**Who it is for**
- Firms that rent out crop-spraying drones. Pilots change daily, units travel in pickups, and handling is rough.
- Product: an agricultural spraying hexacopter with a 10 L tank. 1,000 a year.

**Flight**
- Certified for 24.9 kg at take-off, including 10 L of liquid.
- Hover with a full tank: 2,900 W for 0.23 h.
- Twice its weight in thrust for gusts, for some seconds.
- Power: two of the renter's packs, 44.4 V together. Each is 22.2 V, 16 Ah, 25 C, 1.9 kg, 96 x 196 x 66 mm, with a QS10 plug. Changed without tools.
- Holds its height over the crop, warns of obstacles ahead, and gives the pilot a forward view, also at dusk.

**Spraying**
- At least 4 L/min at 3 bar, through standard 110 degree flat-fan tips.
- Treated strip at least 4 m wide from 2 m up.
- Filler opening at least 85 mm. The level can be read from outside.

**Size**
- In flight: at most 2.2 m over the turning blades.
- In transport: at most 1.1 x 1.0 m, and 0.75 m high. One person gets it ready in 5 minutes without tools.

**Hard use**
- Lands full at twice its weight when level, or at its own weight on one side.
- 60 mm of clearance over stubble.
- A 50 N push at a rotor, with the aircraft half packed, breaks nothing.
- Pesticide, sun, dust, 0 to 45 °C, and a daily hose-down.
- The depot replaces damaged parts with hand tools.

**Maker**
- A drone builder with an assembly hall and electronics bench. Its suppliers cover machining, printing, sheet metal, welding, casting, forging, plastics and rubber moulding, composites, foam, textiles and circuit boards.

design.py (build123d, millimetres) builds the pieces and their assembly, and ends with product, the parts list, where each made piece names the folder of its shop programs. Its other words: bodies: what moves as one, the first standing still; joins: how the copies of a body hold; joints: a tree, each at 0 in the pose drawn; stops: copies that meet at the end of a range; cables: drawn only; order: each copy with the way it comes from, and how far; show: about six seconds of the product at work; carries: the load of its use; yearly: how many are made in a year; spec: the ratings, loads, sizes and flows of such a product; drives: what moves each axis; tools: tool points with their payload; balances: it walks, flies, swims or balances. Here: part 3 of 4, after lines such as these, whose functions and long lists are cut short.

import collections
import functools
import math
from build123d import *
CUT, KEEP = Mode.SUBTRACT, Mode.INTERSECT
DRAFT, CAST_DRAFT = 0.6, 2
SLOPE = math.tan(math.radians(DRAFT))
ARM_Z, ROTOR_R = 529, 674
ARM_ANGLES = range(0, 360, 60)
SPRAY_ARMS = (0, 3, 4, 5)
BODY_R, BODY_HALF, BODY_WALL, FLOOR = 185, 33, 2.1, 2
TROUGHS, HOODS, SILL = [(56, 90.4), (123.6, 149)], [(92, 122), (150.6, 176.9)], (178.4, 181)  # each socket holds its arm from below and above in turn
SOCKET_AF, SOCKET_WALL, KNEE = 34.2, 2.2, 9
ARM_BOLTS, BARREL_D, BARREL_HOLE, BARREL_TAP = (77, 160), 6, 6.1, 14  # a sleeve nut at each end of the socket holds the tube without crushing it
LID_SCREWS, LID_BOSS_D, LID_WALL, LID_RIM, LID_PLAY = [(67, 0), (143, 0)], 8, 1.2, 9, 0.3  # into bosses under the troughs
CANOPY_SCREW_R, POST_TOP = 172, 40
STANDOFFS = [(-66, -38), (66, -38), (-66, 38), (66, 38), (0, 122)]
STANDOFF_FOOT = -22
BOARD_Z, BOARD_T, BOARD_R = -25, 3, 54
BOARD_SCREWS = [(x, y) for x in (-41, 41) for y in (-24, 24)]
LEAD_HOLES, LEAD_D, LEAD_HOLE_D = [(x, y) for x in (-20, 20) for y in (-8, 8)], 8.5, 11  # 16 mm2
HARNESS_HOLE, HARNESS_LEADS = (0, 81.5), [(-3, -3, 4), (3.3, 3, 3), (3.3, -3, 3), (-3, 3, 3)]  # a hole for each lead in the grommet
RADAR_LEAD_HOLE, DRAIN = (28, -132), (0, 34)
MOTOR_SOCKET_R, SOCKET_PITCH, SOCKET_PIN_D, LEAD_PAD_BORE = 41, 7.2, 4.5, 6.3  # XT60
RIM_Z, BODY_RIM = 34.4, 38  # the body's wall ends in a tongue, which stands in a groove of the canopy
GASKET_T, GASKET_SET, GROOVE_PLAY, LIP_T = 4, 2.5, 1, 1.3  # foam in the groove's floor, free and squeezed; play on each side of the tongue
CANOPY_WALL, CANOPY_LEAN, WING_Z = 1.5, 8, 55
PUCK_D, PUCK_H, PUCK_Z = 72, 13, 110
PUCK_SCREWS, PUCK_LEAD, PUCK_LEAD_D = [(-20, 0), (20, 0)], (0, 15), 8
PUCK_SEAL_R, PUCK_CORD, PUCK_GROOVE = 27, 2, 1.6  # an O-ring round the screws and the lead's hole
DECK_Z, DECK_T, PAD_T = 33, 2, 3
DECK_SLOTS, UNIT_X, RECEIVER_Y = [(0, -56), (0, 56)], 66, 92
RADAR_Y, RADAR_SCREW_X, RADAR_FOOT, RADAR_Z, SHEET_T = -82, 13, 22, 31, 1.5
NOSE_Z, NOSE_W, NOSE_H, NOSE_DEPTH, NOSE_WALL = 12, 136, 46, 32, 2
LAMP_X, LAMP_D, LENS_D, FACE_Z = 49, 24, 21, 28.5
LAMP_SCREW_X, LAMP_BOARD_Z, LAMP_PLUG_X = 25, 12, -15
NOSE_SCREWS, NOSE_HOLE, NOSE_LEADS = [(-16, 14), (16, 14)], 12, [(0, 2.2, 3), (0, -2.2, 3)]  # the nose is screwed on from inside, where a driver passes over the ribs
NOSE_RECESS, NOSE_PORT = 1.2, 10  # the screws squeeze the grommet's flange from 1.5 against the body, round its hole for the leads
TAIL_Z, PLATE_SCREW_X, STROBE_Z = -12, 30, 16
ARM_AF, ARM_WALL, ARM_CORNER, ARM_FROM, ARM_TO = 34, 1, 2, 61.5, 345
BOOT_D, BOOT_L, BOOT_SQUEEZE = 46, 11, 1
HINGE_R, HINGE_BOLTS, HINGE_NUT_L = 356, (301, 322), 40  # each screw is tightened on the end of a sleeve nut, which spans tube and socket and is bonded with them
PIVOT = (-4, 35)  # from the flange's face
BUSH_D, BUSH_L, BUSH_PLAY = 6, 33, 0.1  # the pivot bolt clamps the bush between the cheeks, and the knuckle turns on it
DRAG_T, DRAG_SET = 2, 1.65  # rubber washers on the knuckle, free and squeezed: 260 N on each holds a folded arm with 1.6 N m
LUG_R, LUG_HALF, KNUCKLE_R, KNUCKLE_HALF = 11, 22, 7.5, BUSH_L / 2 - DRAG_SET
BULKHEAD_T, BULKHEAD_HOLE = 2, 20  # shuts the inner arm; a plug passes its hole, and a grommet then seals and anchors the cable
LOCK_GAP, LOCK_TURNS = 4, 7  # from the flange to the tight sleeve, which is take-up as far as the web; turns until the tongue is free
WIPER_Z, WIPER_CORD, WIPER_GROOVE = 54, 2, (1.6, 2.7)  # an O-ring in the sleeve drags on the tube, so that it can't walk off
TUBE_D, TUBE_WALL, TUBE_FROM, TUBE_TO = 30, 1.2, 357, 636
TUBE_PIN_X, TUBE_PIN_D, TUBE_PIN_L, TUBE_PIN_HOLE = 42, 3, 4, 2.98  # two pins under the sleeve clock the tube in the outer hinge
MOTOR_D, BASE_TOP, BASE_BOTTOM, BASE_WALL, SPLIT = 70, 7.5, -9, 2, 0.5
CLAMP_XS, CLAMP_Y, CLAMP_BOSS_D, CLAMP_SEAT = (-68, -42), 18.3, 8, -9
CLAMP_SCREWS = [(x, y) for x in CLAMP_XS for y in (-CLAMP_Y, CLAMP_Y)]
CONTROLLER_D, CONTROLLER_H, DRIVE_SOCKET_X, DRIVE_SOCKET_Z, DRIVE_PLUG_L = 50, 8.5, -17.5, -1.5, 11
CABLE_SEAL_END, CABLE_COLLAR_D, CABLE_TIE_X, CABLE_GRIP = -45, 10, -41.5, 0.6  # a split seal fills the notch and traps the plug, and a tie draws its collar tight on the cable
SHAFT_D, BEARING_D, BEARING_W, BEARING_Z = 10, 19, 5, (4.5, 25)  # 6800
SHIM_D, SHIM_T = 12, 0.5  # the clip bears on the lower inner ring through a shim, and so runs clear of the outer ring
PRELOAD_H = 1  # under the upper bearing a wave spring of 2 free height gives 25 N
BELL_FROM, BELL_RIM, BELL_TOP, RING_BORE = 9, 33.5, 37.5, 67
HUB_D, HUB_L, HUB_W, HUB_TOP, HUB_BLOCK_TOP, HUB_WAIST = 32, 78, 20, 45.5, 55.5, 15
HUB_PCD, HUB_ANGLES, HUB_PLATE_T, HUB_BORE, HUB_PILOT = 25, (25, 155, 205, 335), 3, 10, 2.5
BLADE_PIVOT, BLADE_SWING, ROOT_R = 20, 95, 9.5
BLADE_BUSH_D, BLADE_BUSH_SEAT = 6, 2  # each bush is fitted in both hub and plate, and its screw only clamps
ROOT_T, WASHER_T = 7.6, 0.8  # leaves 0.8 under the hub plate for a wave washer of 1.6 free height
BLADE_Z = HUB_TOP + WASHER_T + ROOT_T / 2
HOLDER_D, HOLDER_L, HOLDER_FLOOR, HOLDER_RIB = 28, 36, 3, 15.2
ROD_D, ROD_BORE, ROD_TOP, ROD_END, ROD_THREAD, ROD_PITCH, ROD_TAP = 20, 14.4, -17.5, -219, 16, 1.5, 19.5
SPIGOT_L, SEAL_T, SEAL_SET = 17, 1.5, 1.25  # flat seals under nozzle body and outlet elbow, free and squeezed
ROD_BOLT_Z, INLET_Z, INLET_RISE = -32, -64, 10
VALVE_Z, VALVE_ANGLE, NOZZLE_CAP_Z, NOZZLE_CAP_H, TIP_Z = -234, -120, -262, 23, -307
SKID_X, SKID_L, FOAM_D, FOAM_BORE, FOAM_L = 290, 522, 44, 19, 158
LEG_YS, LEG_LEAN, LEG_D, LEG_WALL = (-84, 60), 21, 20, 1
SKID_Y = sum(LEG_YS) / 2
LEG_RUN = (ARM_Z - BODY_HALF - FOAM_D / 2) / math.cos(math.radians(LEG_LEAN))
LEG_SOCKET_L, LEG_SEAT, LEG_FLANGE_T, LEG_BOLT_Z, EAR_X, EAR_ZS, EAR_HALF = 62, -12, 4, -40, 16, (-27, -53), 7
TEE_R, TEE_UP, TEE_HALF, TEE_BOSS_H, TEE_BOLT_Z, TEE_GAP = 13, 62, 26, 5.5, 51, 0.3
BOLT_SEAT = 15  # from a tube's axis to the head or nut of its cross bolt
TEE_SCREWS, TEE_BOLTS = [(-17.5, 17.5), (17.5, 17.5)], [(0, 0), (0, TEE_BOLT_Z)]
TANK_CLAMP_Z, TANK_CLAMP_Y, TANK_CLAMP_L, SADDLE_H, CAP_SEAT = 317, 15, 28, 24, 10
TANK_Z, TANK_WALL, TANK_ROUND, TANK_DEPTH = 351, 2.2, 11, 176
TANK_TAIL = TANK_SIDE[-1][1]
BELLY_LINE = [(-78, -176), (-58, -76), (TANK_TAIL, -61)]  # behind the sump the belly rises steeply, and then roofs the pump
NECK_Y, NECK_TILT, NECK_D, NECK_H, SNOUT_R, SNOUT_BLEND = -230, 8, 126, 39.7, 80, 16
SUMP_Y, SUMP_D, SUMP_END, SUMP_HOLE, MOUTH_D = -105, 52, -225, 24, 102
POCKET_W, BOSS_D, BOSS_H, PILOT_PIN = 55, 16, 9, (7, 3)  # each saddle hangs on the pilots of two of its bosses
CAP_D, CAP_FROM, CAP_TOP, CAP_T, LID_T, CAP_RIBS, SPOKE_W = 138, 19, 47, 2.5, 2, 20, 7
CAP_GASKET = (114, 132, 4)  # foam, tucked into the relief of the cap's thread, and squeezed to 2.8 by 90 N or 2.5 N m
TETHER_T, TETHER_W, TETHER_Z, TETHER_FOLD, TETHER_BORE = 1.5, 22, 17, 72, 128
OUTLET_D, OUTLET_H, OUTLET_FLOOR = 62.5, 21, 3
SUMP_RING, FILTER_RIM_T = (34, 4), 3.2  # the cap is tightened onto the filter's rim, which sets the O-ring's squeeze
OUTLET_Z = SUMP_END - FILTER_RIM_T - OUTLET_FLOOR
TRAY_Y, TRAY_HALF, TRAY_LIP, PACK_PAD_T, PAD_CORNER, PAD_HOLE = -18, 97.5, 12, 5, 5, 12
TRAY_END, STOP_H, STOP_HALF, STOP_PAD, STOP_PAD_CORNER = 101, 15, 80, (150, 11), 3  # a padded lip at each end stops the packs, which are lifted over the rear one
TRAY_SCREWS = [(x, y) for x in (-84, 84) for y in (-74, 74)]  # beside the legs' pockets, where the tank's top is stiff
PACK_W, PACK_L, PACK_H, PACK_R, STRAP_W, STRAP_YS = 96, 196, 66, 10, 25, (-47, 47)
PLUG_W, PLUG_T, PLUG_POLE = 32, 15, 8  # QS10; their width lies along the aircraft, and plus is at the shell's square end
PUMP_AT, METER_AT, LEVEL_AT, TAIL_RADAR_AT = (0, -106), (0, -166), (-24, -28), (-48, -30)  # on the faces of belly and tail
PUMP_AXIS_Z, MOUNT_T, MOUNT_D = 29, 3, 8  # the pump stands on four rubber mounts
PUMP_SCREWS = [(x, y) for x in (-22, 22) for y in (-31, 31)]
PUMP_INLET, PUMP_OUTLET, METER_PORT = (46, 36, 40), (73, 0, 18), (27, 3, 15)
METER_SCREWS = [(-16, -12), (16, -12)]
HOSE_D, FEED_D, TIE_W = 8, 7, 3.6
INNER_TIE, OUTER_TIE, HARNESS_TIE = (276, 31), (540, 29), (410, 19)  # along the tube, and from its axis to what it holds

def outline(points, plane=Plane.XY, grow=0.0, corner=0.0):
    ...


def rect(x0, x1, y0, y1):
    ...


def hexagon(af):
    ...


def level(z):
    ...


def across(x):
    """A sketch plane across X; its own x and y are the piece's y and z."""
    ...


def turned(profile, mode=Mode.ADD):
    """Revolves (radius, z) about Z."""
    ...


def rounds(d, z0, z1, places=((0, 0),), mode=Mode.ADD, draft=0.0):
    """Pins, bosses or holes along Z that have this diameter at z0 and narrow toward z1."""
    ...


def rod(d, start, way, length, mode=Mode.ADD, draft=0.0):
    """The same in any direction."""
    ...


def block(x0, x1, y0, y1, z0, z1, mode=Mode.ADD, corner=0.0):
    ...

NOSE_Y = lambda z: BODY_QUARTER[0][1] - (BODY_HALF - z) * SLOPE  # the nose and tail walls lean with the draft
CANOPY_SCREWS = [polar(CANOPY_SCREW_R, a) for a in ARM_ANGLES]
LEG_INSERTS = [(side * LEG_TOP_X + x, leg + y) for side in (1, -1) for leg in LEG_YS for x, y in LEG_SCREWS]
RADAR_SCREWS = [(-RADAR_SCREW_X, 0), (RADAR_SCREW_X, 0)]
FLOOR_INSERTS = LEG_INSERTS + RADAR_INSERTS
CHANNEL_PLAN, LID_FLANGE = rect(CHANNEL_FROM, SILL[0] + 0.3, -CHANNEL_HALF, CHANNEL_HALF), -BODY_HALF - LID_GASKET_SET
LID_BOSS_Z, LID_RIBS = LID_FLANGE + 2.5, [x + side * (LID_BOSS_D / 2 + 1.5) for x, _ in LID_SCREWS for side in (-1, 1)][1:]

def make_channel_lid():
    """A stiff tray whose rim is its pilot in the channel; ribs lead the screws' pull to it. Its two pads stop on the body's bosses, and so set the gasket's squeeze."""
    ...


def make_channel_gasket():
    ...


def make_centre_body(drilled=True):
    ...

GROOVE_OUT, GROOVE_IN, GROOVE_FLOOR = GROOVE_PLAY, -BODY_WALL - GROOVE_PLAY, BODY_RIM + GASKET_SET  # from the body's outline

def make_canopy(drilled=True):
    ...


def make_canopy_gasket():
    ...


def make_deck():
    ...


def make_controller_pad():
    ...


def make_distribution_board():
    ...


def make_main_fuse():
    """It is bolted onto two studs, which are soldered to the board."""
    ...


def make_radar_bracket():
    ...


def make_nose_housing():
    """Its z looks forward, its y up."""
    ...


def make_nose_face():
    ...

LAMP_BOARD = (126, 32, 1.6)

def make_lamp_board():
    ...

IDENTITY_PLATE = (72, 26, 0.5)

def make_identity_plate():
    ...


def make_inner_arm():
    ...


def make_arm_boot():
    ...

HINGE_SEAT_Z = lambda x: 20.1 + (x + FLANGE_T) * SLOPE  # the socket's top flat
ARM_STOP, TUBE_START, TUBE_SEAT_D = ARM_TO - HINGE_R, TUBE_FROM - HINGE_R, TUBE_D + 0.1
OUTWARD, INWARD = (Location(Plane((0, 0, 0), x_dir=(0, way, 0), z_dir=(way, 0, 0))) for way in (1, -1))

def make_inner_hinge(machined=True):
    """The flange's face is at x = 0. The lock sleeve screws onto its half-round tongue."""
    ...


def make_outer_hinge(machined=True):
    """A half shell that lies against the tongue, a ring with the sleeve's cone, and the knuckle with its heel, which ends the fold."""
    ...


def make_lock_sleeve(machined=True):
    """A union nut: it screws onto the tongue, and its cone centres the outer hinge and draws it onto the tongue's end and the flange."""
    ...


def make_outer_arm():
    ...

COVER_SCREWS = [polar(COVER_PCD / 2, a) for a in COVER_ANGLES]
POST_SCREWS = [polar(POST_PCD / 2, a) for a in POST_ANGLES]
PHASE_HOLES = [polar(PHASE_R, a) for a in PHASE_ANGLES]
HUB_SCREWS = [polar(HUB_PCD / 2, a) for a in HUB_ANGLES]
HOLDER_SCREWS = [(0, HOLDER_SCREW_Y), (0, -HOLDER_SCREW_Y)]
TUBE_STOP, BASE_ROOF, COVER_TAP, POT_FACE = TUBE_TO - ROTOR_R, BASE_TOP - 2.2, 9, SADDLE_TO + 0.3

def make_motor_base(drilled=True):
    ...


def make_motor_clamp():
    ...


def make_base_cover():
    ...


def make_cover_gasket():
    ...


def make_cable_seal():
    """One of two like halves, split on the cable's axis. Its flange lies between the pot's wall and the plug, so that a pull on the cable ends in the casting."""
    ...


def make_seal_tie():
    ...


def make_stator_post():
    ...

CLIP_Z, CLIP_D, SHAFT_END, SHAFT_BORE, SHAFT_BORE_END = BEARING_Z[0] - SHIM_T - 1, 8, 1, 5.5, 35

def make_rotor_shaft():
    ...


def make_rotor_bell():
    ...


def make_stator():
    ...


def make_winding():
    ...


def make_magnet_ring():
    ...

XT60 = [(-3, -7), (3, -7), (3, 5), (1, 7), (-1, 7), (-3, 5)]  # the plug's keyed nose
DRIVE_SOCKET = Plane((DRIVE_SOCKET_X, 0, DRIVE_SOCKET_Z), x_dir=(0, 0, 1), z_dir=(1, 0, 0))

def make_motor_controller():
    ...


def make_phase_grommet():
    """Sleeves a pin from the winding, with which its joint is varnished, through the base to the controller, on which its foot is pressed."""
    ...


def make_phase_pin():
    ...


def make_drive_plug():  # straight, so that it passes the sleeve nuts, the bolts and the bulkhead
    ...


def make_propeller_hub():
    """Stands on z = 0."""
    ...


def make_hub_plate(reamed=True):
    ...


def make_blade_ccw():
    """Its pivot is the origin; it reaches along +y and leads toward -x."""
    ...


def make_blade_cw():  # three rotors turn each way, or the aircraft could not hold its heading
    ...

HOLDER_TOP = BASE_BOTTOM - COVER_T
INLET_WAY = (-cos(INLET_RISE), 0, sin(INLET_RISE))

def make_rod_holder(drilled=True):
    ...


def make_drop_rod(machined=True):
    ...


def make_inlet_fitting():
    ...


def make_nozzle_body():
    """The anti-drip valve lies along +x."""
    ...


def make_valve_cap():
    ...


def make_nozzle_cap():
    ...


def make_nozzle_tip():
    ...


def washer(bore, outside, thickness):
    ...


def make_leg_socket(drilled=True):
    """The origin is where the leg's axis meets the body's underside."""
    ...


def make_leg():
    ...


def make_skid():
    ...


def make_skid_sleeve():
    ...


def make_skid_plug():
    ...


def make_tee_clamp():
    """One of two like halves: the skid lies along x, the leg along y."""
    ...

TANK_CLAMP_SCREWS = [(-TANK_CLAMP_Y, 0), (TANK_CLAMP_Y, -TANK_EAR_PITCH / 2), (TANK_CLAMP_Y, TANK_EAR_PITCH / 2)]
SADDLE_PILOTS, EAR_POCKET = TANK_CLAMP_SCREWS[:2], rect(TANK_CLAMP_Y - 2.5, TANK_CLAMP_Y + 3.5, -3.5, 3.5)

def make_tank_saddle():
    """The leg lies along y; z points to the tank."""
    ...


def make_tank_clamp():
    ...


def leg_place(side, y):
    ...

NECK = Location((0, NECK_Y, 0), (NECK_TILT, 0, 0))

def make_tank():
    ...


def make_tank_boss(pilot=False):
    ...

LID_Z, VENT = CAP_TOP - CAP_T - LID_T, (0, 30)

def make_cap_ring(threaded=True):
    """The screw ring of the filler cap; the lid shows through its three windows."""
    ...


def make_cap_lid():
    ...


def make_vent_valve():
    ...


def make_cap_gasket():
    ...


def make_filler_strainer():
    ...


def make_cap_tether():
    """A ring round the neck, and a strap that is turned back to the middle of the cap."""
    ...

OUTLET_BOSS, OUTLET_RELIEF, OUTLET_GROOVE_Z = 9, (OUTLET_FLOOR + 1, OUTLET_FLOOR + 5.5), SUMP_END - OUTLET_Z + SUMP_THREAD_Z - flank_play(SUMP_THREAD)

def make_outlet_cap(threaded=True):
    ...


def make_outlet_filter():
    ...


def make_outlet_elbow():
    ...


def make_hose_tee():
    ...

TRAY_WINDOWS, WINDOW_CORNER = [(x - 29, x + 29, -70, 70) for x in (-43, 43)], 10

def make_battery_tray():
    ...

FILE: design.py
def make_battery_pad():
    with BuildPart() as pad:
        block(-95, 95, -96, 96, 0, PACK_PAD_T, corner=PAD_CORNER)
        for window in TRAY_WINDOWS:
            block(*window, 0, PACK_PAD_T, CUT, WINDOW_CORNER)
        rounds(PAD_HOLE, 0, PACK_PAD_T, TRAY_SCREWS, CUT)
    return pad.part


def make_stop_pad():
    length, height = STOP_PAD
    with BuildPart() as pad:
        block(-length / 2, length / 2, -height / 2, height / 2, 0, PAD_T, corner=STOP_PAD_CORNER)
    return pad.part


def make_battery_pack():
    with BuildPart() as pack:
        extrude(outline(rect(-PACK_W / 2, PACK_W / 2, 0, PACK_H), Plane.XZ, corner=PACK_R), amount=PACK_L / 2, both=True)
        fillet([e for f in pack.faces().filter_by(Axis.Y) for e in f.edges()], 5)
    return pack.part


def make_battery_strap():
    half, top = PACK_W + 0.2, SHEET_T + PACK_PAD_T + PACK_H
    with BuildPart() as strap:
        for grow, mode in ((1.5, Mode.ADD), (0, CUT)):
            with BuildSketch(Plane.XZ) as loop:
                Polygon(*rect(-half - grow, half + grow, -grow, top + grow), align=None)
                fillet([v for v in loop.vertices() if v.Y > 1], PACK_R + grow)
                fillet([v for v in loop.vertices() if v.Y < 1], 1.5 + grow)
            extrude(amount=STRAP_W / 2, both=True, mode=mode)
        block(-half - 6, -half - 1, -STRAP_W / 2 - 2, STRAP_W / 2 + 2, 28, 52, corner=1.5)  # the buckle
    return strap.part


def pump_spindle(play):
    z = PUMP_AXIS_Z
    rod(6 + play, (-62 - play, 0, z), (1, 0, 0), 92 + 2 * play)
    rod(28 + 6 * play, (-46 - play, 0, z), (1, 0, 0), 30 + 2 * play)
    rod(*((20, (9.9, 0, z), (1, 0, 0), 10.2) if play else (15, (10, 0, z + 2), (1, 0, 0), 10)))


def make_pump_rotor():
    with BuildPart() as rotor:
        pump_spindle(0)
    return rotor.part


def make_pump():
    z = PUMP_AXIS_Z
    with BuildPart() as room:
        pump_spindle(0.08)
    with BuildPart() as pump:
        block(-30, 30, -39, 39, 0, MOUNT_T, corner=6)
        block(-15, 15, -14, 14, MOUNT_T, 15)
        rod(42, (-62, 0, z), (1, 0, 0), 70)
        extrude(outline(rect(-23, 23, z - 24, z + 24), across(28), corner=8), amount=33)
        rod(44, (6, 0, z), (1, 0, 0), 24)
        for mouth, way, d in ((PUMP_INLET, (0, -1, 0), 12), (PUMP_OUTLET, (-1, 0, 0), 8)):
            rod(d + 6, mouth, way, 16)
            rod(d, mouth, way, 12, CUT)
        rounds(MOUNT_D, 0, MOUNT_T, PUMP_SCREWS, CUT)
        add(room.part, mode=CUT)
    return pump.part


def make_pump_mount():
    r, t = MOUNT_D / 2, MOUNT_T
    with BuildPart() as mount:
        turned([(2.1, -t), (r + 2.5, -t), (r + 2.5, 0), (r, 0), (r, t), (r + 2, t), (r + 1, 2 * t), (2.1, 2 * t)])
    return mount.part


def make_flow_meter():
    with BuildPart() as meter:
        block(-22, 22, -18, 10, 0, 3, corner=3)
        rounds(19, 3, 24, [(0, 2)])
        rod(14, METER_PORT, (-1, 0, 0), 2 * METER_PORT[0])
        rod(8, METER_PORT, (-1, 0, 0), 2 * METER_PORT[0], CUT)
        rounds(4.5, 0, 3, METER_SCREWS, CUT)
    return meter.part


def make_level_switch():  # reads the liquid through the tank's wall
    with BuildPart() as switch:
        block(-7, 36, -7, 7, -3, 0, corner=3)
        rounds(22, -6, BOSS_H - 0.1, [(24, 0)])
        rounds(4.5, -3, 0, mode=CUT)
    return switch.part


# ---------------------------------------------------------------- bought electrics

def cased(length, width, height, sockets=(), tapped=()):
    """A cased unit on z = 0, with a shroud for each plug (x, y, along x, along y) and M3 holes in its underside."""
    with BuildPart() as unit:
        block(-length / 2, length / 2, -width / 2, width / 2, 0, height, corner=3)
        chamfer(unit.edges().group_by(Axis.Z)[-1], 1)
        for x, y, dx, dy in sockets:
            block(x - dx / 2, x + dx / 2, y - dy / 2, y + dy / 2, height / 2 - 3.5, height / 2 + 3.5)
        if tapped:
            rounds(3, 0, 8, tapped, CUT)
    return unit.part


def make_flight_controller():
    return cased(54, 72, 16, [(0, 36, 42, 5), (0, -36, 42, 5)])


def make_power_module():
    return cased(34, 52, 14, [(0, 26, 24, 5), (0, -26, 24, 5)])


def make_bus_hub():
    return cased(36, 50, 13, [(0, 25, 28, 5), (0, -25, 28, 5)])


def make_receiver():
    return cased(46, 26, 13, [(23, 0, 5, 16), (-23, 0, 5, 16), (0, 13, 14, 5)])


def make_obstacle_radar():
    return cased(54, 34, 13, [(27, 0, 5, 10)], RADAR_SCREWS)


def make_terrain_radar():
    return cased(68, 56, 16, [(-34, 0, 6, 12)], RADAR_SCREWS)


def make_antenna_puck():
    r = PUCK_D / 2
    with BuildPart() as puck:
        turned([(0, 0), (r - 2, 0), (r, 2), (r, 7), (r - 2, 9.5), (r - 10, 12), (9, PUCK_H), (0, PUCK_H)])
        rounds(3, 0, 7, PUCK_SCREWS, CUT)
        turned(rect(PUCK_SEAL_R - 1, PUCK_SEAL_R + 1.7, 0, PUCK_GROOVE), CUT)
    return puck.part


def make_camera():
    with BuildPart() as camera:
        block(-10, 10, -10, 10, 0, 12, corner=2)
        turned([(0, 12), (LENS_D / 2, 12), (LENS_D / 2, 18), (7, 20), (0, 21)])
    return camera.part


def make_lamp_lens():
    r = LAMP_D / 2
    with BuildPart() as lens:
        turned([(r - 2, 0), (r, 0), (r, 18), (r - 1.5, 19), (4.5, 19), (4, 17.5), (0, 17.5), (0, 4), (r - 2, 4)])
    return lens.part


def make_strobe():
    with BuildPart() as strobe:
        turned([(0, -10), (4, -10), (4, 0), (9, 0), (9, 3), (7, 7), (3, 9), (0, 9)])
    return strobe.part


def make_motor_socket():
    with BuildPart() as socket:
        extrude(outline([(-4, -8), (4, -8), (4, 5.5), (1.5, 8), (-1.5, 8), (-4, 5.5)]), amount=16)
        extrude(outline(XT60, level(8)), amount=8, mode=CUT)
    return socket.part


def make_motor_plug():
    with BuildPart() as plug:
        extrude(outline(XT60, level(8), grow=0.02), amount=8)
        block(-5, 5, -8, 8, 16, 29, corner=1.5)
    return plug.part


PLUG_SHELL = [(-PLUG_T / 2, -PLUG_W / 2), (PLUG_T / 2, -PLUG_W / 2), (PLUG_T / 2, PLUG_W / 2 - 4), (PLUG_T / 2 - 4, PLUG_W / 2), (4 - PLUG_T / 2, PLUG_W / 2), (-PLUG_T / 2, PLUG_W / 2 - 4)]
SOCKET_L, PLUG_L = 26, 18


def make_battery_socket():
    with BuildPart() as socket:
        extrude(outline(PLUG_SHELL, corner=2), amount=SOCKET_L)
        extrude(outline(PLUG_SHELL, grow=-1.5), amount=14, mode=CUT)
    return socket.part


def make_battery_plug():
    with BuildPart() as plug:
        extrude(outline(PLUG_SHELL, corner=2), amount=-PLUG_L)
        extrude(outline(PLUG_SHELL, grow=-1.48), amount=13.5)
    return plug.part


def grommet(leads, hole, wall=FLOOR):
    """It is pushed in from below, with its tapered lip first, and closes round each lead (x, y, diameter)."""
    with BuildPart() as ring:
        r = hole / 2
        turned([(0, -1.5), (r + 1.5, -1.5), (r + 1.5, 0), (r, 0), (r, wall), (r + 0.8, wall), (r, wall + 1.5), (0, wall + 1.5)])
        for x, y, d in leads:
            rounds(d, -1.5, wall + 1.5, [(x, y)], CUT)
    return ring.part


# ---------------------------------------------------------------- standard parts

@functools.cache
def screw(d, length, head="cap"):
    r = d / 2
    crown = {"cap": [(0.75 * d + 0.5, 0), (0.75 * d + 0.5, 0.9 * d), (0.65 * d + 0.5, d), (0, d)],
             "button": [(0.95 * d, 0), (0.95 * d, 0.08 * d), (0.86 * d, 0.22 * d), (0.38 * d, 0.55 * d), (0, 0.55 * d)],
             "pan": [(0.95 * d, 0), (0.95 * d, 0.48 * d), (0.62 * d, 0.83 * d), (0, 0.83 * d)]}[head]
    point = (0.3, 0.8 * d) if head == "pan" else (0.77 * r, 0.12 * d)
    with BuildPart() as bolt:
        turned([(0, -length), (point[0], -length), (r, point[1] - length), (r, 0), *crown])
        extrude(outline(hexagon(0.67 * d), level(crown[-1][1])), amount=-0.35 * d, mode=CUT)
    return bolt.part


@functools.cache
def lock_nut(d):
    af = {3: 5.5, 4: 7, 8: 13}[d]
    with BuildPart() as nut:
        extrude(outline(hexagon(af)), amount=0.8 * d if d < 8 else 4)
        if d < 8:
            rounds(0.94 * af, 0.8 * d, d + 1, draft=14)
        rounds(d, 0, d + 1, mode=CUT)
    return nut.part


def insert(d, length):
    with BuildPart() as bush:
        rounds(d + 1, 0, -length)
        rounds(d, 0, -length, mode=CUT)
    return bush.part


def o_ring(bore, cord):
    with BuildPart() as ring:
        Torus((bore + cord) / 2, cord / 2)
    return ring.part


def make_sleeve_nut(length):
    with BuildPart() as nut:
        turned([(0, 2), (4, 2), (5, 1), (5, 0), (BARREL_D / 2, 0), (BARREL_D / 2, 0.3 - length), (BARREL_D / 2 - 0.3, -length), (2, -length), (2, BARREL_TAP - length), (0, BARREL_TAP - length)])
        extrude(outline(hexagon(3), level(2)), amount=-2.5, mode=CUT)
    return nut.part


BLIND_NUT_H, BLIND_NUT_TAP, BLIND_NUT_SHANK = 7.5, 6, 1.4


def make_blind_nut():
    with BuildPart() as nut:
        turned([(1.5, -BLIND_NUT_SHANK), (2.12, -BLIND_NUT_SHANK), (2.12, 0), (3.15, 0), (3.15, 1.6), (2.1, 2.2), (2.1, BLIND_NUT_H), (0, BLIND_NUT_H), (0, BLIND_NUT_TAP), (1.5, BLIND_NUT_TAP)])
    return nut.part


def make_tube_pin():
    r = TUBE_PIN_D / 2
    with BuildPart() as pin:
        turned([(0, 0), (r - 0.3, 0), (r, 0.3), (r, TUBE_PIN_L - 0.3), (r - 0.3, TUBE_PIN_L), (0, TUBE_PIN_L)])
    return pin.part


def make_tie(across_tube, held, away, hexagonal=False):
    """A loop round a tube that lies along z, and one round what it holds at -y."""
    with BuildPart() as tie:
        block(-0.8, 0.8, -away, 0, -TIE_W / 2, TIE_W / 2)
        for grow, mode in ((1, Mode.ADD), (0, CUT)):
            if hexagonal:
                extrude(outline(hexagon(across_tube + 2 * grow), corner=ARM_CORNER + grow), amount=TIE_W / 2, both=True, mode=mode)
            else:
                rounds(across_tube + 2 * grow, -TIE_W / 2, TIE_W / 2, mode=mode)
            rounds(held + 2 * grow, -TIE_W / 2, TIE_W / 2, [(0, -away)], mode)
    return tie.part


def make_standoff():
    with BuildPart() as post:
        extrude(outline(hexagon(5.5)), amount=DECK_Z - STANDOFF_FOOT)
        rounds(3, 0, -6)
        rounds(3, DECK_Z - STANDOFF_FOOT, DECK_Z - STANDOFF_FOOT - 8, mode=CUT)
    return post.part


def make_e_clip():
    with BuildPart() as clip:
        add(washer(8, 16, 1))
        extrude(outline([(0, -3.4), (3, -3.4), (9, -5), (9, 5), (3, 3.4), (0, 3.4)]), amount=1, mode=CUT)
    return clip.part


# ---------------------------------------------------------------- places

FLIP = Rot(180, 0, 0)
BODY, TANK = Pos(0, 0, ARM_Z), Pos(0, 0, TANK_Z)
ARMS = [BODY * Rot(0, 0, a) for a in ARM_ANGLES]
HINGES = [arm * Pos(HINGE_R, 0, 0) for arm in ARMS]
DRIVES = [arm * Pos(ROTOR_R, 0, 0) for arm in ARMS]
BLADES = [drive * Rot(0, 0, a) * Pos(0, BLADE_PIVOT, 0) for drive in DRIVES for a in (0, 180)]
CCW_ARMS, CW_ARMS = (1, 3, 5), (0, 2, 4)
RODS = [DRIVES[i] for i in SPRAY_ARMS]
NOZZLES = [place * Rot(0, 0, VALVE_ANGLE) for place in RODS]
TIPS = [Pos(place.position) for place in RODS]
INLETS = [place * Location(Plane((0, 0, INLET_Z), x_dir=(0, 1, 0), z_dir=INLET_WAY)) for place in RODS]
LEGS = [leg_place(side, y) for side in (1, -1) for y in LEG_YS]
FORWARD, REARWARD = Rot(90, 0, 0), Rot(-90, 0, 0)
LEG_TOPS = [leg * Pos(0, 0, LEG_RUN) for leg in LEGS]
TANK_CLAMPS = [leg_place(side, y) * Location((0, 0, TANK_CLAMP_Z), (90 - 90 * side, 0, 0)) * OUTWARD for side in (1, -1) for y in LEG_YS]
SKIDS = [Pos(side * SKID_X, SKID_Y, FOAM_D / 2) for side in (1, -1)]
SKID_ENDS = [skid * way * Pos(0, 0, SKID_L / 2) for skid in SKIDS for way in (FORWARD, REARWARD)]
NOSE = BODY * Location((0, -NOSE_Y(NOSE_Z), NOSE_Z), (90 + DRAFT, 0, 0))
TAIL = lambda z: BODY * Location((0, NOSE_Y(z), z), (-90 - DRAFT, 0, 0))
LAMP_BOARD_TOP = NOSE * Pos(0, 0, LAMP_BOARD_Z + LAMP_BOARD[2])
DECK = BODY * Pos(0, 0, DECK_Z + DECK_T)
RADAR = BODY * Pos(0, RADAR_Y, -BODY_HALF) * FLIP
OBSTACLE_RADAR = RADAR * Pos(0, SHEET_T, RADAR_Z) * REARWARD
POWER_MODULE, BUS_HUB, RECEIVER = DECK * Pos(-UNIT_X, 0, 0), DECK * Pos(UNIT_X, 0, 0), DECK * Pos(0, RECEIVER_Y, 0)
BOARD = BODY * Pos(0, 0, BOARD_Z)
MOTOR_SOCKETS = [arm * Pos(MOTOR_SOCKET_R, 0, BOARD_Z + BOARD_T) for arm in ARMS]
FILLER, OUTLET = TANK * NECK, TANK * Pos(0, SUMP_Y, OUTLET_Z)
ELBOW = OUTLET * Pos(0, 0, -OUTLET_BOSS - SEAL_SET)
TRAY = TANK * Pos(0, TRAY_Y, BOSS_H)
SIDES = [Rot(0, 0, a) for a in (0, 180)]  # the left pack and its connector are the right ones turned round
PACKS = [TRAY * side * Pos(PACK_W / 2 + 0.1, 0, SHEET_T + PACK_PAD_T) for side in SIDES]
PLUGS = [side * Pos(205, 0, 400) for side in SIDES]
# On the faces of the belly z points out of the tank, and y downhill
STEP, ROOF = (TANK * Location(Plane((0, *low), x_dir=(1, 0, 0), z_dir=(0, high[1] - low[1], low[0] - high[0]))) for low, high in zip(BELLY_LINE, BELLY_LINE[1:]))
PUMP, METER, LEVEL = ROOF * Pos(*PUMP_AT, BOSS_H + MOUNT_T), ROOF * Pos(*METER_AT, BOSS_H), STEP * Pos(*LEVEL_AT, 0)
TAIL_BRACKET = TANK * Location(Plane((TAIL_RADAR_AT[0], TANK_TAIL + BOSS_H, TAIL_RADAR_AT[1] - RADAR_FOOT), x_dir=(-1, 0, 0), z_dir=(0, 1, 0)))
TERRAIN_RADAR = TAIL_BRACKET * Pos(0, 0, RADAR_Z) * FORWARD
TEES = [Location((56, -56, 137), (0, 14, 180)), Pos(199, -20, 126), Pos(-196, -20, 150)]
BRACKET_SCREWS = [(x, RADAR_FOOT) for x, _ in RADAR_SCREWS]


def on(places, points, z, turn=Location()):
    """The same pattern of points at height z on each of these places."""
    return [place * Pos(x, y, z) * turn for place in places for x, y in points]


TANK_BOSSES = [*on([TRAY], TRAY_SCREWS, -BOSS_H), *on([PUMP], PUMP_SCREWS, -MOUNT_T - BOSS_H), *on([METER], METER_SCREWS, -BOSS_H), *on([TAIL_BRACKET], BRACKET_SCREWS, -BOSS_H), LEVEL,
               *on(TANK_CLAMPS, TANK_CLAMP_SCREWS[2:], -SADDLE_H - BOSS_H)]
SADDLE_BOSSES = on(TANK_CLAMPS, SADDLE_PILOTS, -SADDLE_H - BOSS_H)
# A sleeve nut comes from the side on which the socket is open, which is where z points; its screw comes through the socket's wall
ARM_FIXINGS = [arm * Pos(r, 0, 0) * (FLIP if any(start < r < end for start, end in HOODS) else Location()) for arm in ARMS for r in ARM_BOLTS]
HINGE_FIXINGS = [arm * Pos(r, 0, -HINGE_SEAT_Z(r - HINGE_R) - 0.05) * FLIP for arm in ARMS for r in HINGE_BOLTS]


def copies(piece, places):
    return [Compound(piece.wrapped.Moved(place.wrapped)) for place in places]


if __name__ == "__main__":
    centre = [(0, 0)]
    holder_side = HOLDER_RIB - (HOLDER_TOP - ROD_BOLT_Z - 3) * SLOPE
    assembly = Compound(children=[
        BODY * make_centre_body(),  # Centre body-1
        *copies(insert(4, 8), on([BODY], FLOOR_INSERTS, -BODY_HALF, FLIP)),  # Floor insert
        *copies(insert(3, 5), on([BODY], CANOPY_SCREWS, POST_TOP) + on([BODY], STANDOFFS, STANDOFF_FOOT) + on([BODY], BOARD_SCREWS, BOARD_Z)),  # Body insert
        *copies(grommet([(0, 0, LEAD_D)], LEAD_HOLE_D), on([BODY], LEAD_HOLES, -BODY_HALF)),  # Lead grommet
        BODY * Pos(*HARNESS_HOLE, -BODY_HALF) * grommet(HARNESS_LEADS, 18),  # Harness grommet-1
        BODY * Pos(*RADAR_LEAD_HOLE, -BODY_HALF) * grommet([(0, 0, 3)], 6),  # Radar grommet-1
        BODY * Pos(*DRAIN, -BODY_HALF) * make_vent_valve(),  # Drain valve-1
        *copies(make_channel_lid(), on(ARMS, centre, LID_FLANGE)),  # Channel lid
        *copies(make_channel_gasket(), on(ARMS, centre, LID_FLANGE)),  # Channel gasket
        *copies(insert(3, 5), on(ARMS, LID_SCREWS, LID_BOSS_Z, FLIP)),  # Lid insert
        *copies(screw(3, 8, "button"), on(ARMS, LID_SCREWS, LID_FLANGE - LID_WALL, FLIP)),  # Lid screw
        BOARD * make_distribution_board(),  # Distribution board-1
        BOARD * Pos(0, 0, BOARD_T) * make_main_fuse(),  # Main fuse-1
        *copies(screw(3, 8, "button"), on([BOARD], BOARD_SCREWS, BOARD_T)),  # Board screw
        *copies(make_motor_socket(), MOTOR_SOCKETS),  # Motor socket
        *copies(make_motor_plug(), MOTOR_SOCKETS),  # Motor plug
        *copies(make_standoff(), on([BODY], STANDOFFS, STANDOFF_FOOT)),  # Standoff
        BODY * Pos(0, 0, DECK_Z) * make_deck(),  # Deck-1
        *copies(screw(3, 8, "button"), on([DECK], STANDOFFS, 0)),  # Deck screw
        DECK * make_controller_pad(),  # Controller pad-1
        DECK * Pos(0, 0, PAD_T) * make_flight_controller(),  # Flight controller-1
        POWER_MODULE * make_power_module(),  # Power module-1
        BUS_HUB * make_bus_hub(),  # Bus hub-1
        RECEIVER * make_receiver(),  # Receiver-1
        *copies(make_radar_bracket(), [RADAR, TAIL_BRACKET]),  # Radar bracket
        OBSTACLE_RADAR * make_obstacle_radar(),  # Obstacle radar-1
        TERRAIN_RADAR * make_terrain_radar(),  # Terrain radar-1
        *copies(screw(3, 8, "button"), on([OBSTACLE_RADAR, TERRAIN_RADAR], RADAR_SCREWS, -SHEET_T, FLIP)),  # Radar screw
        *copies(screw(4, 8, "button"), on([RADAR, TAIL_BRACKET], BRACKET_SCREWS, SHEET_T)),  # Radar bracket screw
        BODY * Pos(0, 0, (BODY_RIM + GROOVE_FLOOR - GASKET_T) / 2) * make_canopy_gasket(),  # Canopy gasket-1
        BODY * make_canopy(),  # Canopy-1
        *copies(screw(3, 8, "button"), on([BODY], CANOPY_SCREWS, POST_TOP + 2)),  # Canopy screw
        BODY * Pos(0, 0, PUCK_Z + PUCK_GROOVE / 2) * o_ring(2 * PUCK_SEAL_R - PUCK_CORD, PUCK_CORD),  # Puck seal-1
        BODY * Pos(0, 0, PUCK_Z) * make_antenna_puck(),  # Antenna puck-1
        *copies(screw(3, 8, "button"), on([BODY], PUCK_SCREWS, PUCK_Z - CANOPY_WALL, FLIP)),  # Puck screw
        NOSE * make_nose_housing(),  # Nose housing-1
        *copies(insert(3, 5), on([NOSE], NOSE_SCREWS, 0, FLIP)),  # Nose insert
        *copies(screw(3, 8, "button"), on([NOSE], NOSE_SCREWS, -BODY_WALL, FLIP)),  # Nose screw
        NOSE * Pos(0, 0, NOSE_RECESS) * grommet(NOSE_LEADS, NOSE_HOLE, NOSE_WALL),  # Nose grommet-1
        NOSE * Pos(0, 0, LAMP_BOARD_Z) * make_lamp_board(),  # Lamp board-1
        *copies(screw(2.9, 9.5, "pan"), on([LAMP_BOARD_TOP], [(-LAMP_SCREW_X, 0), (LAMP_SCREW_X, 0)], 0)),  # Lamp board screw
        *copies(make_lamp_lens(), on([LAMP_BOARD_TOP], [(-LAMP_X, 0), (LAMP_X, 0)], 0)),  # Lamp lens
        LAMP_BOARD_TOP * make_camera(),  # Camera-1
        NOSE * Pos(0, 0, FACE_Z) * make_nose_face(),  # Nose face-1
        TAIL(TAIL_Z) * make_identity_plate(),  # Identity plate-1
        *copies(screw(3, 8, "button"), on([TAIL(TAIL_Z)], [(-PLATE_SCREW_X, 0), (PLATE_SCREW_X, 0)], IDENTITY_PLATE[2])),  # Identity plate screw
        *copies(lock_nut(3), on([TAIL(TAIL_Z)], [(-PLATE_SCREW_X, 0), (PLATE_SCREW_X, 0)], -BODY_WALL, FLIP)),  # Identity plate nut
        TAIL(STROBE_Z) * make_strobe(),  # Strobe-1
        TAIL(STROBE_Z) * Pos(0, 0, -BODY_WALL) * FLIP * lock_nut(8),  # Strobe nut-1
        *copies(make_inner_arm(), on(ARMS, [(ARM_FROM, 0)], 0)),  # Inner arm
        *copies(screw(4, 12, "button"), on(ARM_FIXINGS, centre, -SOCKET_AF / 2 - SOCKET_WALL, FLIP)),  # Arm screw
        *copies(make_sleeve_nut(ARM_AF), on(ARM_FIXINGS, centre, ARM_AF / 2)),  # Arm nut
        *copies(make_arm_boot(), on(ARMS, [(BODY_R - BOOT_SQUEEZE, 0)], 0, OUTWARD)),  # Arm boot
        *copies(make_inner_hinge(), HINGES),  # Inner hinge
        *copies(grommet([(0, 0, FEED_D)], BULKHEAD_HOLE, BULKHEAD_T), on(HINGES, [(ARM_STOP + BULKHEAD_T, 0)], 0, INWARD)),  # Arm grommet
        *copies(screw(4, 12, "button"), on(HINGE_FIXINGS, centre, -HINGE_NUT_L, FLIP)),  # Hinge bolt
        *copies(make_sleeve_nut(HINGE_NUT_L), HINGE_FIXINGS),  # Hinge nut
        *copies(screw(4, 50), on(HINGES, [PIVOT], LUG_HALF)),  # Pivot bolt
        *copies(lock_nut(4), on(HINGES, [PIVOT], -LUG_HALF, FLIP)),  # Pivot nut
        *copies(washer(4.1, BUSH_D, BUSH_L), on(HINGES, [PIVOT], -BUSH_L / 2)),  # Pivot bush
        *copies(washer(BUSH_D, 2 * KNUCKLE_R, DRAG_T), [hinge * Pos(*PIVOT, side * (BUSH_L - DRAG_SET) / 2 - DRAG_T / 2) for hinge in HINGES for side in (1, -1)]),  # Drag washer
        *copies(make_outer_hinge(), HINGES),  # Outer hinge
        *copies(make_tube_pin(), [hinge * way * Pos(TUBE_PIN_X, 0, TUBE_D / 2 - TUBE_WALL) for hinge in HINGES for way in (Location(), FLIP)]),  # Tube pin
        *copies(make_lock_sleeve(), on(HINGES, [(LOCK_GAP, 0)], 0, OUTWARD)),  # Lock sleeve
        *copies(o_ring(TUBE_D, WIPER_CORD), on(HINGES, [(LOCK_GAP + WIPER_Z, 0)], 0, OUTWARD)),  # Sleeve ring
        *copies(make_outer_arm(), on(ARMS, [(TUBE_FROM, 0)], 0)),  # Outer arm
        *copies(make_motor_base(), DRIVES),  # Motor base
        *copies(make_phase_grommet(), on(DRIVES, PHASE_HOLES, 0)),  # Phase grommet
        *copies(make_motor_clamp(), DRIVES),  # Motor clamp
        *copies(screw(3, 16), on(DRIVES, CLAMP_SCREWS, CLAMP_SEAT, FLIP)),  # Motor clamp screw
        *copies(make_stator_post(), DRIVES),  # Stator post

        *copies(screw(3, 8, "button"), on(DRIVES, POST_SCREWS, BASE_ROOF, FLIP)),  # Post screw
        *copies(make_stator(), DRIVES),  # Stator
        *copies(make_winding(), DRIVES),  # Winding
        *copies(make_phase_pin(), on(DRIVES, PHASE_HOLES, 0)),  # Phase pin
        *copies(washer(13.4, BEARING_D, BEARING_W), [drive * Pos(0, 0, z) for drive in DRIVES for z in BEARING_Z]),  # Bearing outer ring
        *copies(washer(SHAFT_D, 12.9, BEARING_W), [drive * Pos(0, 0, z) for drive in DRIVES for z in BEARING_Z]),  # Bearing inner ring
        *copies(make_rotor_shaft(), DRIVES),  # Rotor shaft
        *copies(washer(SHAFT_D + 0.1, 12, BEARING_Z[1] - BEARING_Z[0] - BEARING_W), on(DRIVES, centre, BEARING_Z[0] + BEARING_W)),  # Bearing spacer
        *copies(washer(16, BEARING_D - 0.2, PRELOAD_H), on(DRIVES, centre, BEARING_Z[1] - PRELOAD_H)),  # Bearing spring
        *copies(washer(SHAFT_D + 0.1, SHIM_D, SHIM_T), on(DRIVES, centre, BEARING_Z[0] - SHIM_T)),  # Bearing shim
        *copies(make_e_clip(), on(DRIVES, centre, CLIP_Z, Rot(0, 0, 180))),  # Shaft clip
        *copies(make_rotor_bell(), DRIVES),  # Rotor bell
        *copies(make_magnet_ring(), DRIVES),  # Magnet ring
        *copies(make_motor_controller(), DRIVES),  # Motor controller
        *copies(make_drive_plug(), [drive * Location(DRIVE_SOCKET) for drive in DRIVES]),  # Drive plug
        *copies(make_base_cover(), on(DRIVES, centre, HOLDER_TOP)),  # Base cover
        *copies(make_cover_gasket(), on(DRIVES, centre, BASE_BOTTOM)),  # Cover gasket
        *copies(make_cable_seal(), [drive * Pos(0, 0, DRIVE_SOCKET_Z) * way for drive in DRIVES for way in (Location(), FLIP)]),  # Cable seal
        *copies(make_seal_tie(), on(DRIVES, [(CABLE_TIE_X, 0)], DRIVE_SOCKET_Z)),  # Seal tie
        *copies(make_blind_nut(), on(DRIVES, HOLDER_SCREWS, BASE_BOTTOM)),  # Cover nut
        *copies(screw(3, 10, "button"), on(DRIVES, COVER_SCREWS, HOLDER_TOP, FLIP)),  # Cover screw
        *copies(make_propeller_hub(), on(DRIVES, centre, BELL_TOP)),  # Propeller hub
        *copies(screw(3, 14), on(DRIVES, HUB_SCREWS, HUB_TOP)),  # Hub screw
        *copies(washer(4.1, BLADE_BUSH_D - 0.02, HUB_BLOCK_TOP + HUB_PLATE_T - HUB_TOP + BLADE_BUSH_SEAT), on(BLADES, centre, HUB_TOP - BLADE_BUSH_SEAT)),  # Blade bush
        *copies(washer(6.1, 18, WASHER_T), [blade * Pos(0, 0, z) for blade in BLADES for z in (HUB_TOP, BLADE_Z + ROOT_T / 2)]),  # Blade washer
        *copies(washer(6.4, 12, 0.5), on(BLADES, centre, BLADE_Z + ROOT_T / 2 + WASHER_T)),  # Blade spring
        *copies(make_blade_ccw(), on([BLADES[2 * i + k] for i in CCW_ARMS for k in (0, 1)], centre, BLADE_Z)),  # Blade CCW
        *copies(make_blade_cw(), on([BLADES[2 * i + k] for i in CW_ARMS for k in (0, 1)], centre, BLADE_Z)),  # Blade CW
        *copies(make_hub_plate(), on(DRIVES, centre, HUB_BLOCK_TOP)),  # Hub plate
        *copies(screw(4, 20, "button"), on(BLADES, centre, HUB_BLOCK_TOP + HUB_PLATE_T)),  # Blade screw
        *copies(make_rod_holder(), RODS),  # Rod holder
        *copies(screw(3, 8, "button"), on(RODS, HOLDER_SCREWS, HOLDER_TOP - HOLDER_FLOOR, FLIP)),  # Holder screw
        *copies(make_drop_rod(), RODS),  # Drop rod
        *copies(screw(3, 35, "button"), on(RODS, [(0, holder_side)], ROD_BOLT_Z, REARWARD)),  # Rod bolt
        *copies(lock_nut(3), on(RODS, [(0, -holder_side)], ROD_BOLT_Z, FORWARD)),  # Rod nut
        *copies(make_inlet_fitting(), INLETS),  # Inlet fitting
        *copies(washer(ROD_THREAD, ROD_D, SEAL_T), on(RODS, centre, ROD_END - (SEAL_T + SEAL_SET) / 2)),  # Rod seal
        *copies(make_nozzle_body(), NOZZLES),  # Nozzle body
        *copies(make_valve_cap(), on(NOZZLES, centre, VALVE_Z, OUTWARD)),  # Nozzle valve
        *copies(washer(13, 20, 2.4), on(NOZZLES, centre, NOZZLE_CAP_Z - 14.2)),  # Nozzle seal
        *copies(make_nozzle_tip(), on(TIPS, centre, NOZZLE_CAP_Z)),  # Nozzle tip
        *copies(make_nozzle_cap(), on(NOZZLES, centre, NOZZLE_CAP_Z)),  # Nozzle cap
        *copies(make_leg_socket(), LEG_TOPS),  # Leg socket
        *copies(screw(4, 12), on([BODY], LEG_INSERTS, -BODY_HALF - LEG_FLANGE_T - 0.04, FLIP)),  # Leg socket screw
        *copies(screw(3, 20, "button"), [top * Pos(EAR_X, EAR_HALF, z) * REARWARD for top in LEG_TOPS for z in EAR_ZS]),  # Ear screw
        *copies(lock_nut(3), [top * Pos(EAR_X, -EAR_HALF, z) * FORWARD for top in LEG_TOPS for z in EAR_ZS]),  # Ear nut
        *copies(screw(3, 35, "button"), on(LEG_TOPS, [(0, BOLT_SEAT)], LEG_BOLT_Z, REARWARD)),  # Leg bolt
        *copies(lock_nut(3), on(LEG_TOPS, [(0, -BOLT_SEAT)], LEG_BOLT_Z, FORWARD)),  # Leg nut
        *copies(make_leg(), LEGS),  # Leg
        *copies(make_skid(), [leg_place(side, SKID_Y) * FORWARD for side in (1, -1)]),  # Skid
        *copies(make_tee_clamp(), [leg * way for leg in LEGS for way in (OUTWARD, INWARD)]),  # Tee clamp
        *copies(screw(3, 16, "button"), on([leg * OUTWARD for leg in LEGS], TEE_SCREWS, TEE_BOSS_H)),  # Tee screw
        *copies(screw(3, 35, "button"), on([leg * OUTWARD for leg in LEGS], TEE_BOLTS, BOLT_SEAT)),  # Tee bolt
        *copies(lock_nut(3), [leg * INWARD * Pos(x, y, z) for leg in LEGS for x, y, z in (*((*p, TEE_BOSS_H) for p in TEE_SCREWS), *((*p, BOLT_SEAT) for p in TEE_BOLTS))]),  # Tee nut
        *copies(make_skid_sleeve(), on(SKID_ENDS, centre, -FOAM_L)),  # Skid sleeve
        *copies(make_skid_plug(), SKID_ENDS),  # Skid plug
        TANK * make_tank(),  # Tank-1
        *copies(make_tank_boss(), TANK_BOSSES),  # Tank boss
        *copies(make_tank_boss(pilot=True), SADDLE_BOSSES),  # Saddle boss
        *copies(make_tank_saddle(), [clamp * FLIP for clamp in TANK_CLAMPS]),  # Tank saddle
        *copies(make_tank_clamp(), TANK_CLAMPS),  # Tank clamp
        *copies(screw(4, 40, "button"), on(TANK_CLAMPS, TANK_CLAMP_SCREWS, CAP_SEAT)),  # Tank clamp screw
        FILLER * make_filler_strainer(),  # Filler strainer-1
        FILLER * make_cap_ring(),  # Cap ring-1
        FILLER * make_cap_lid(),  # Cap lid-1
        FILLER * Pos(0, 0, (NECK_H + LID_Z - CAP_GASKET[2]) / 2) * make_cap_gasket(),  # Cap gasket-1
        FILLER * Pos(*VENT, LID_Z) * make_vent_valve(),  # Vent valve-1
        FILLER * make_cap_tether(),  # Cap tether-1
        FILLER * Pos(0, 0, CAP_TOP + TETHER_T) * screw(2.9, 9.5, "pan"),  # Tether screw-1
        OUTLET * Pos(0, 0, OUTLET_FLOOR) * make_outlet_filter(),  # Outlet filter-1
        OUTLET * Pos(0, 0, OUTLET_FLOOR + FILTER_RIM_T / 2) * o_ring(*SUMP_RING),  # Outlet seal-1
        OUTLET * make_outlet_cap(),  # Outlet cap-1
        ELBOW * Pos(0, 0, (SEAL_SET - SEAL_T) / 2) * washer(12, 18, SEAL_T),  # Elbow seal-1
        ELBOW * make_outlet_elbow(),  # Outlet elbow-1
        TRAY * make_battery_tray(),  # Battery tray-1
        *copies(screw(4, 8, "button"), on([TRAY], TRAY_SCREWS, SHEET_T)),  # Tray screw
        TRAY * Pos(0, 0, SHEET_T) * make_battery_pad(),  # Battery pad-1
        *copies(make_stop_pad(), [TRAY * Rot(0, 0, a) * Pos(0, TRAY_END, STOP_H - STOP_PAD[1] / 2) * FORWARD for a in (0, 180)]),  # Stop pad
        *copies(make_battery_pack(), PACKS),  # Battery pack
        *copies(make_battery_strap(), [TRAY * Pos(0, y, 0) for y in STRAP_YS]),  # Battery strap
        *copies(make_battery_socket(), PLUGS),  # Battery socket
        *copies(make_battery_plug(), PLUGS),  # Battery plug
        PUMP * make_pump(),  # Pump-1
        PUMP * make_pump_rotor(),  # Pump rotor-1
        *copies(make_pump_mount(), on([PUMP], PUMP_SCREWS, 0)),  # Pump mount
        *copies(screw(4, 16, "button"), on([PUMP], PUMP_SCREWS, 2 * MOUNT_T)),  # Pump screw
        METER * make_flow_meter(),  # Flow meter-1
        *copies(screw(4, 10, "button"), on([METER], METER_SCREWS, 3)),  # Meter screw
        LEVEL * Pos(0, 0, BOSS_H) * FLIP * make_level_switch(),  # Level switch-1
        LEVEL * Pos(0, 0, BOSS_H + 3) * screw(4, 10, "button"),  # Level switch screw-1
        *copies(make_hose_tee(), TEES),  # Hose tee
        *copies(make_tie(ARM_AF, HOSE_D, INNER_TIE[1], True), on([ARMS[i] for i in SPRAY_ARMS], [(INNER_TIE[0], 0)], 0, OUTWARD)),  # Inner hose tie
        *copies(make_tie(TUBE_D, HOSE_D, OUTER_TIE[1]), on([ARMS[i] for i in SPRAY_ARMS], [(OUTER_TIE[0], 0)], 0, OUTWARD)),  # Outer hose tie
        LEGS[1] * Location((0, 0, HARNESS_TIE[0]), (0, 0, 180)) * make_tie(LEG_D, 12.6, HARNESS_TIE[1]),  # Harness tie-1
    ])


# ---------------------------------------------------------------- the product

def nth(name, i=0, each=1):
    """The copies of a piece that belong to the i-th arm, rod or leg."""
    return [f"{name}-{i * each + k + 1}" for k in range(each)]


def blade_copies(i):
    return nth("Blade CCW", CCW_ARMS.index(i), 2) if i in CCW_ARMS else nth("Blade CW", CW_ARMS.index(i), 2)


def spot(place, x=0.0, y=0.0, z=0.0):
    return [round(v, 3) for v in (place * Pos(x, y, z)).position]


def heading(place, x=0.0, y=0.0, z=0.0):
    return [round(v, 5) for v in ((place * Pos(x, y, z)).position - place.position).normalized()]


def made(name, material, finish, **more):
    return name, {"folder": name.lower().replace(" ", "_"), "material": material, "finish": finish, **more}


def bought(name, what, finish=None, material=None, grams=None, **more):
    return name, {k: v for k, v in {"bought": what, "finish": finish, "material": material, "grams": grams, **more}.items() if v is not None}


def thread(male, d, pitch, start, end):
    return {"male": male, "d": d, "pitch": pitch, "from": list(start), "to": list(end)}


def tapped(d, places, z0, z1):
    return [thread(False, d, {3: 0.5, 4: 0.7}[d], (x, y, z0), (x, y, z1)) for x, y in places]


NYLON, ALLOY, HARD_ALLOY, SHEET = "PA6-GF30", "aluminium 6061-T6", "aluminium 7075-T6", "aluminium 5052-H32"
CARBON, GRAPHITE, GREY, BLACK, WHITE = "#4a4a48 plastic", "#3a3a39 plastic", "#70706e plastic", "#1b1b1b plastic", "#e6e4da plastic"
POWDER = "#70706e paint"
MOTOR = "frameless outrunner motor 6215, 180 rpm/V, 44.4 V 1750 W"
PUMP_UNIT = "diaphragm pump 5 L/min with 4 bar bypass, brushless motor and controller, 44.4 V 60 W"
NOZZLE_UNIT = "nozzle body with anti-drip diaphragm valve"
# Every screw without a lock nut is locked too: by medium threadlocker in metal, by a nylon patch in inserts and bosses; so is the strobe's nut
FASTENERS = {
    "ISO7380 M3x8": ["Board screw", "Deck screw", "Radar screw", "Canopy screw", "Puck screw", "Post screw", "Identity plate screw", "Nose screw", "Holder screw", "Lid screw"],
    "ISO7380 M3x10": ["Cover screw"], "ISO7380 M3x16": ["Tee screw"], "ISO7380 M3x20": ["Ear screw"], "ISO7380 M3x35": ["Leg bolt", "Tee bolt", "Rod bolt"],
    "ISO7380 M4x8": ["Tray screw", "Radar bracket screw"], "ISO7380 M4x10": ["Level switch screw", "Meter screw"], "ISO7380 M4x12": ["Arm screw", "Hinge bolt"],
    "ISO7380 M4x16": ["Pump screw"], "ISO7380 M4x20": ["Blade screw"], "ISO7380 M4x40": ["Tank clamp screw"], "ISO4762 M4x50": ["Pivot bolt"],
    "ISO4762 M3x14": ["Hub screw"], "ISO4762 M3x16": ["Motor clamp screw"], "ISO4762 M4x12": ["Leg socket screw"],
    "TAPPING 2.9x9.5": ["Lamp board screw", "Tether screw"],
    "ISO10511 M3": ["Rod nut", "Ear nut", "Leg nut", "Tee nut", "Identity plate nut"],
    "ISO10511 M4": ["Pivot nut"], "ISO4035 M8": ["Strobe nut"], "ISO2338 3x4": ["Tube pin"],
}

pieces = dict([
    made("Centre body", NYLON, "#2f2f2f plastic"),
    made("Canopy", "ASA", WHITE),
    made("Canopy gasket", "foam", "black rubber"),
    made("Deck", "phenolic laminate", GRAPHITE),
    made("Controller pad", "foam", "black rubber"),
    made("Distribution board", "FR4", BLACK),  # both boards are varnished against spray
    made("Radar bracket", SHEET, "aluminium"),
    made("Nose housing", "ASA", "#4d4d4b plastic"),
    made("Nose face", "ASA", "#0c0c0c plastic"),
    made("Lamp board", "FR4", "white plastic"),
    made("Identity plate", "stainless steel 304", "stainless steel"),
    made("Channel lid", NYLON, "#2f2f2f plastic"),
    made("Channel gasket", "foam", "black rubber"),
    made("Arm boot", "rubber EPDM", GRAPHITE),
    made("Inner hinge", NYLON, CARBON),
    made("Outer hinge", NYLON, CARBON),
    made("Lock sleeve", NYLON, "#262626 plastic"),
    made("Motor base", "aluminium A380", POWDER),
    made("Motor clamp", "aluminium A380", POWDER),
    made("Base cover", SHEET, GREY),
    made("Cover gasket", "rubber EPDM", "black rubber"),
    made("Cable seal", "rubber EPDM", "black rubber"),
    made("Stator post", ALLOY, "aluminium"),
    made("Rotor shaft", "stainless steel 303", "stainless steel"),
    made("Rotor bell", HARD_ALLOY, GREY),
    made("Propeller hub", ALLOY, GREY),
    made("Hub plate", ALLOY, GREY),
    made("Rod holder", NYLON, "#8a8a88 plastic"),
    made("Drop rod", "PP-GF30", BLACK),
    made("Leg socket", NYLON, GRAPHITE),
    made("Tee clamp", NYLON, CARBON),
    made("Skid sleeve", "foam", "black rubber"),
    made("Skid plug", "rubber EPDM", CARBON),
    made("Tank saddle", NYLON, CARBON),
    made("Tank clamp", NYLON, CARBON),
    made("Tank", "HDPE", "#dcdad0 plastic"),
    made("Cap ring", "PP", WHITE),
    made("Cap lid", "PP", BLACK),
    made("Cap gasket", "foam", "black rubber"),  # closed-cell EPDM
    made("Cap tether", "PP", BLACK, flexible=True),
    made("Outlet cap", "PP", BLACK, threads=[thread(False, 12, 1.5, (0, 0, -OUTLET_BOSS), (0, 0, OUTLET_FLOOR))]),
    made("Battery tray", SHEET, GRAPHITE),
    made("Battery pad", "foam", "black rubber"),
    made("Stop pad", "foam", "black rubber"),
    bought("Inner arm", "carbon fibre hexagon tube 34 x 1, cut to 283.5 and drilled", CARBON, "carbon fibre", 50),
    bought("Outer arm", "carbon fibre tube 30 x 27.6, cut to 279 and drilled", CARBON, "carbon fibre", 47),
    bought("Leg", "carbon fibre tube 20 x 18, cut to 486 and drilled", GRAPHITE, "carbon fibre", 45),
    bought("Skid", "carbon fibre tube 20 x 18, cut to 522 and drilled", CARBON, "carbon fibre", 48),
    bought("Stator", MOTOR, "steel", "electrical steel M270-35A", 140),
    bought("Winding", MOTOR, "copper", "copper", 70),
    bought("Magnet ring", MOTOR, GREY, "steel", 95),
    bought("Motor controller", "potted sensorless FOC motor controller 44.4 V 80 A, with bullet sockets and XT60 inlet", BLACK, grams=40),
    bought("Phase pin", "slit gold bullet plug 3.5, 60 A", "brass", "brass C360"),
    bought("Drive plug", "keyed XT60 plug with two signal pins, sealed, 60 A", "#e0a82e plastic", "PA6", 5),
    bought("Bearing outer ring", "BEARING 6800"),
    bought("Bearing inner ring", "BEARING 6800"),
    bought("Shaft clip", "DIN6799 8"),
    bought("Bearing shim", "shim ring 10.1 x 12 x 0.5", "stainless steel", "stainless spring steel 301"),
    bought("Bearing spacer", "spacer bush 10.1 x 12 x 15.5", "aluminium", ALLOY),
    bought("Bearing spring", "bearing preload wave spring 16 x 18.8 x 0.2, free height 2", "stainless steel", "stainless spring steel 301", 0.1),
    bought("Blade CCW", "folding propeller blade 23 x 8.8 CCW", GRAPHITE, "carbon-filled nylon", 36),
    bought("Blade CW", "folding propeller blade 23 x 8.8 CW", GRAPHITE, "carbon-filled nylon", 36),
    *(bought(name, f"sleeve nut M4, 6 x {length}", "aluminium", HARD_ALLOY, threads=tapped(4, [(0, 0)], -length, BARREL_TAP - length)) for name, length in (("Arm nut", ARM_AF), ("Hinge nut", HINGE_NUT_L))),
    bought("Cover nut", "self-clinching blind nut M3, closed end", "stainless steel", "stainless steel 304", threads=tapped(3, [(0, 0)], -BLIND_NUT_SHANK, BLIND_NUT_TAP)),
    bought("Blade bush", "hardened and ground dowel bush 4.1 x 6 x 15", "stainless steel", "stainless steel 420"),
    bought("Blade washer", "glass-filled PTFE thrust washer 6 x 18 x 0.8", "#a0a09c plastic", "PTFE"),
    bought("Blade spring", "DIN137 M6", "stainless steel", "stainless spring steel 301"),
    bought("Pivot bush", "plain bearing bush 4.1 x 6 x 33", "brass", "phosphor bronze"),
    bought("Drag washer", "rubber washer 6 x 15 x 2, 60 Shore", "black rubber", "rubber EPDM"),
    bought("Sleeve ring", "ORING 30x2", "black rubber", "rubber EPDM"),
    bought("Floor insert", "INSERT M4x8"),
    *(bought(name, "INSERT M3x5") for name in ("Body insert", "Nose insert", "Lid insert")),
    bought("Standoff", "hexagon standoff M3 x 55, male and female", "aluminium", ALLOY,
           threads=[thread(True, 3, 0.5, (0, 0, 0), (0, 0, -6)), *tapped(3, [(0, 0)], DECK_Z - STANDOFF_FOOT, DECK_Z - STANDOFF_FOOT - 8)]),
    bought("Lead grommet", "grommet 8.5 x 11", "black rubber", "rubber EPDM"),
    bought("Phase grommet", "sleeve grommet 4.8 x 7 x 11.5", "black rubber", "silicone"),
    bought("Nose grommet", "sealing grommet 12, for two leads", "black rubber", "rubber EPDM"),
    bought("Radar grommet", "grommet 3 x 6", "black rubber", "rubber EPDM"),
    bought("Arm grommet", "slit sealing grommet 7 x 20", "black rubber", "rubber EPDM"),
    bought("Puck seal", "ORING 52x2", "black rubber", "rubber EPDM"),
    *(bought(name, "cable tie 3.6, laid in a figure of eight", BLACK, "PA6", flexible=True) for name in ("Inner hose tie", "Outer hose tie", "Harness tie")),
    bought("Seal tie", "cable tie 3.6", BLACK, "PA6", flexible=True),
    bought("Harness grommet", "slit sealing grommet 18, for four leads", "black rubber", "rubber EPDM"),
    bought("Motor socket", "keyed XT60 board socket with two signal pins, 60 A", "#e0a82e plastic", "PA6", 4),
    bought("Motor plug", "keyed XT60 angled plug with two signal pins, 60 A", "#e0a82e plastic", "PA6", 5),
    bought("Battery socket", "keyed QS10 anti-spark socket, 200 A, 400 A for 10 s", "#d9a02e plastic", "PA6", 26),
    bought("Battery plug", "keyed QS10 plug, 200 A, 400 A for 10 s", "#d9a02e plastic", "PA6", 22),
    bought("Battery pack", "lithium polymer battery pack 22.2 V 16 Ah 25 C, with protection and thermistor", "#585857 plastic", grams=1900),
    bought("Battery strap", "webbing strap 25 with cam buckle", "#2c2c2c plastic", "fabric", 22),
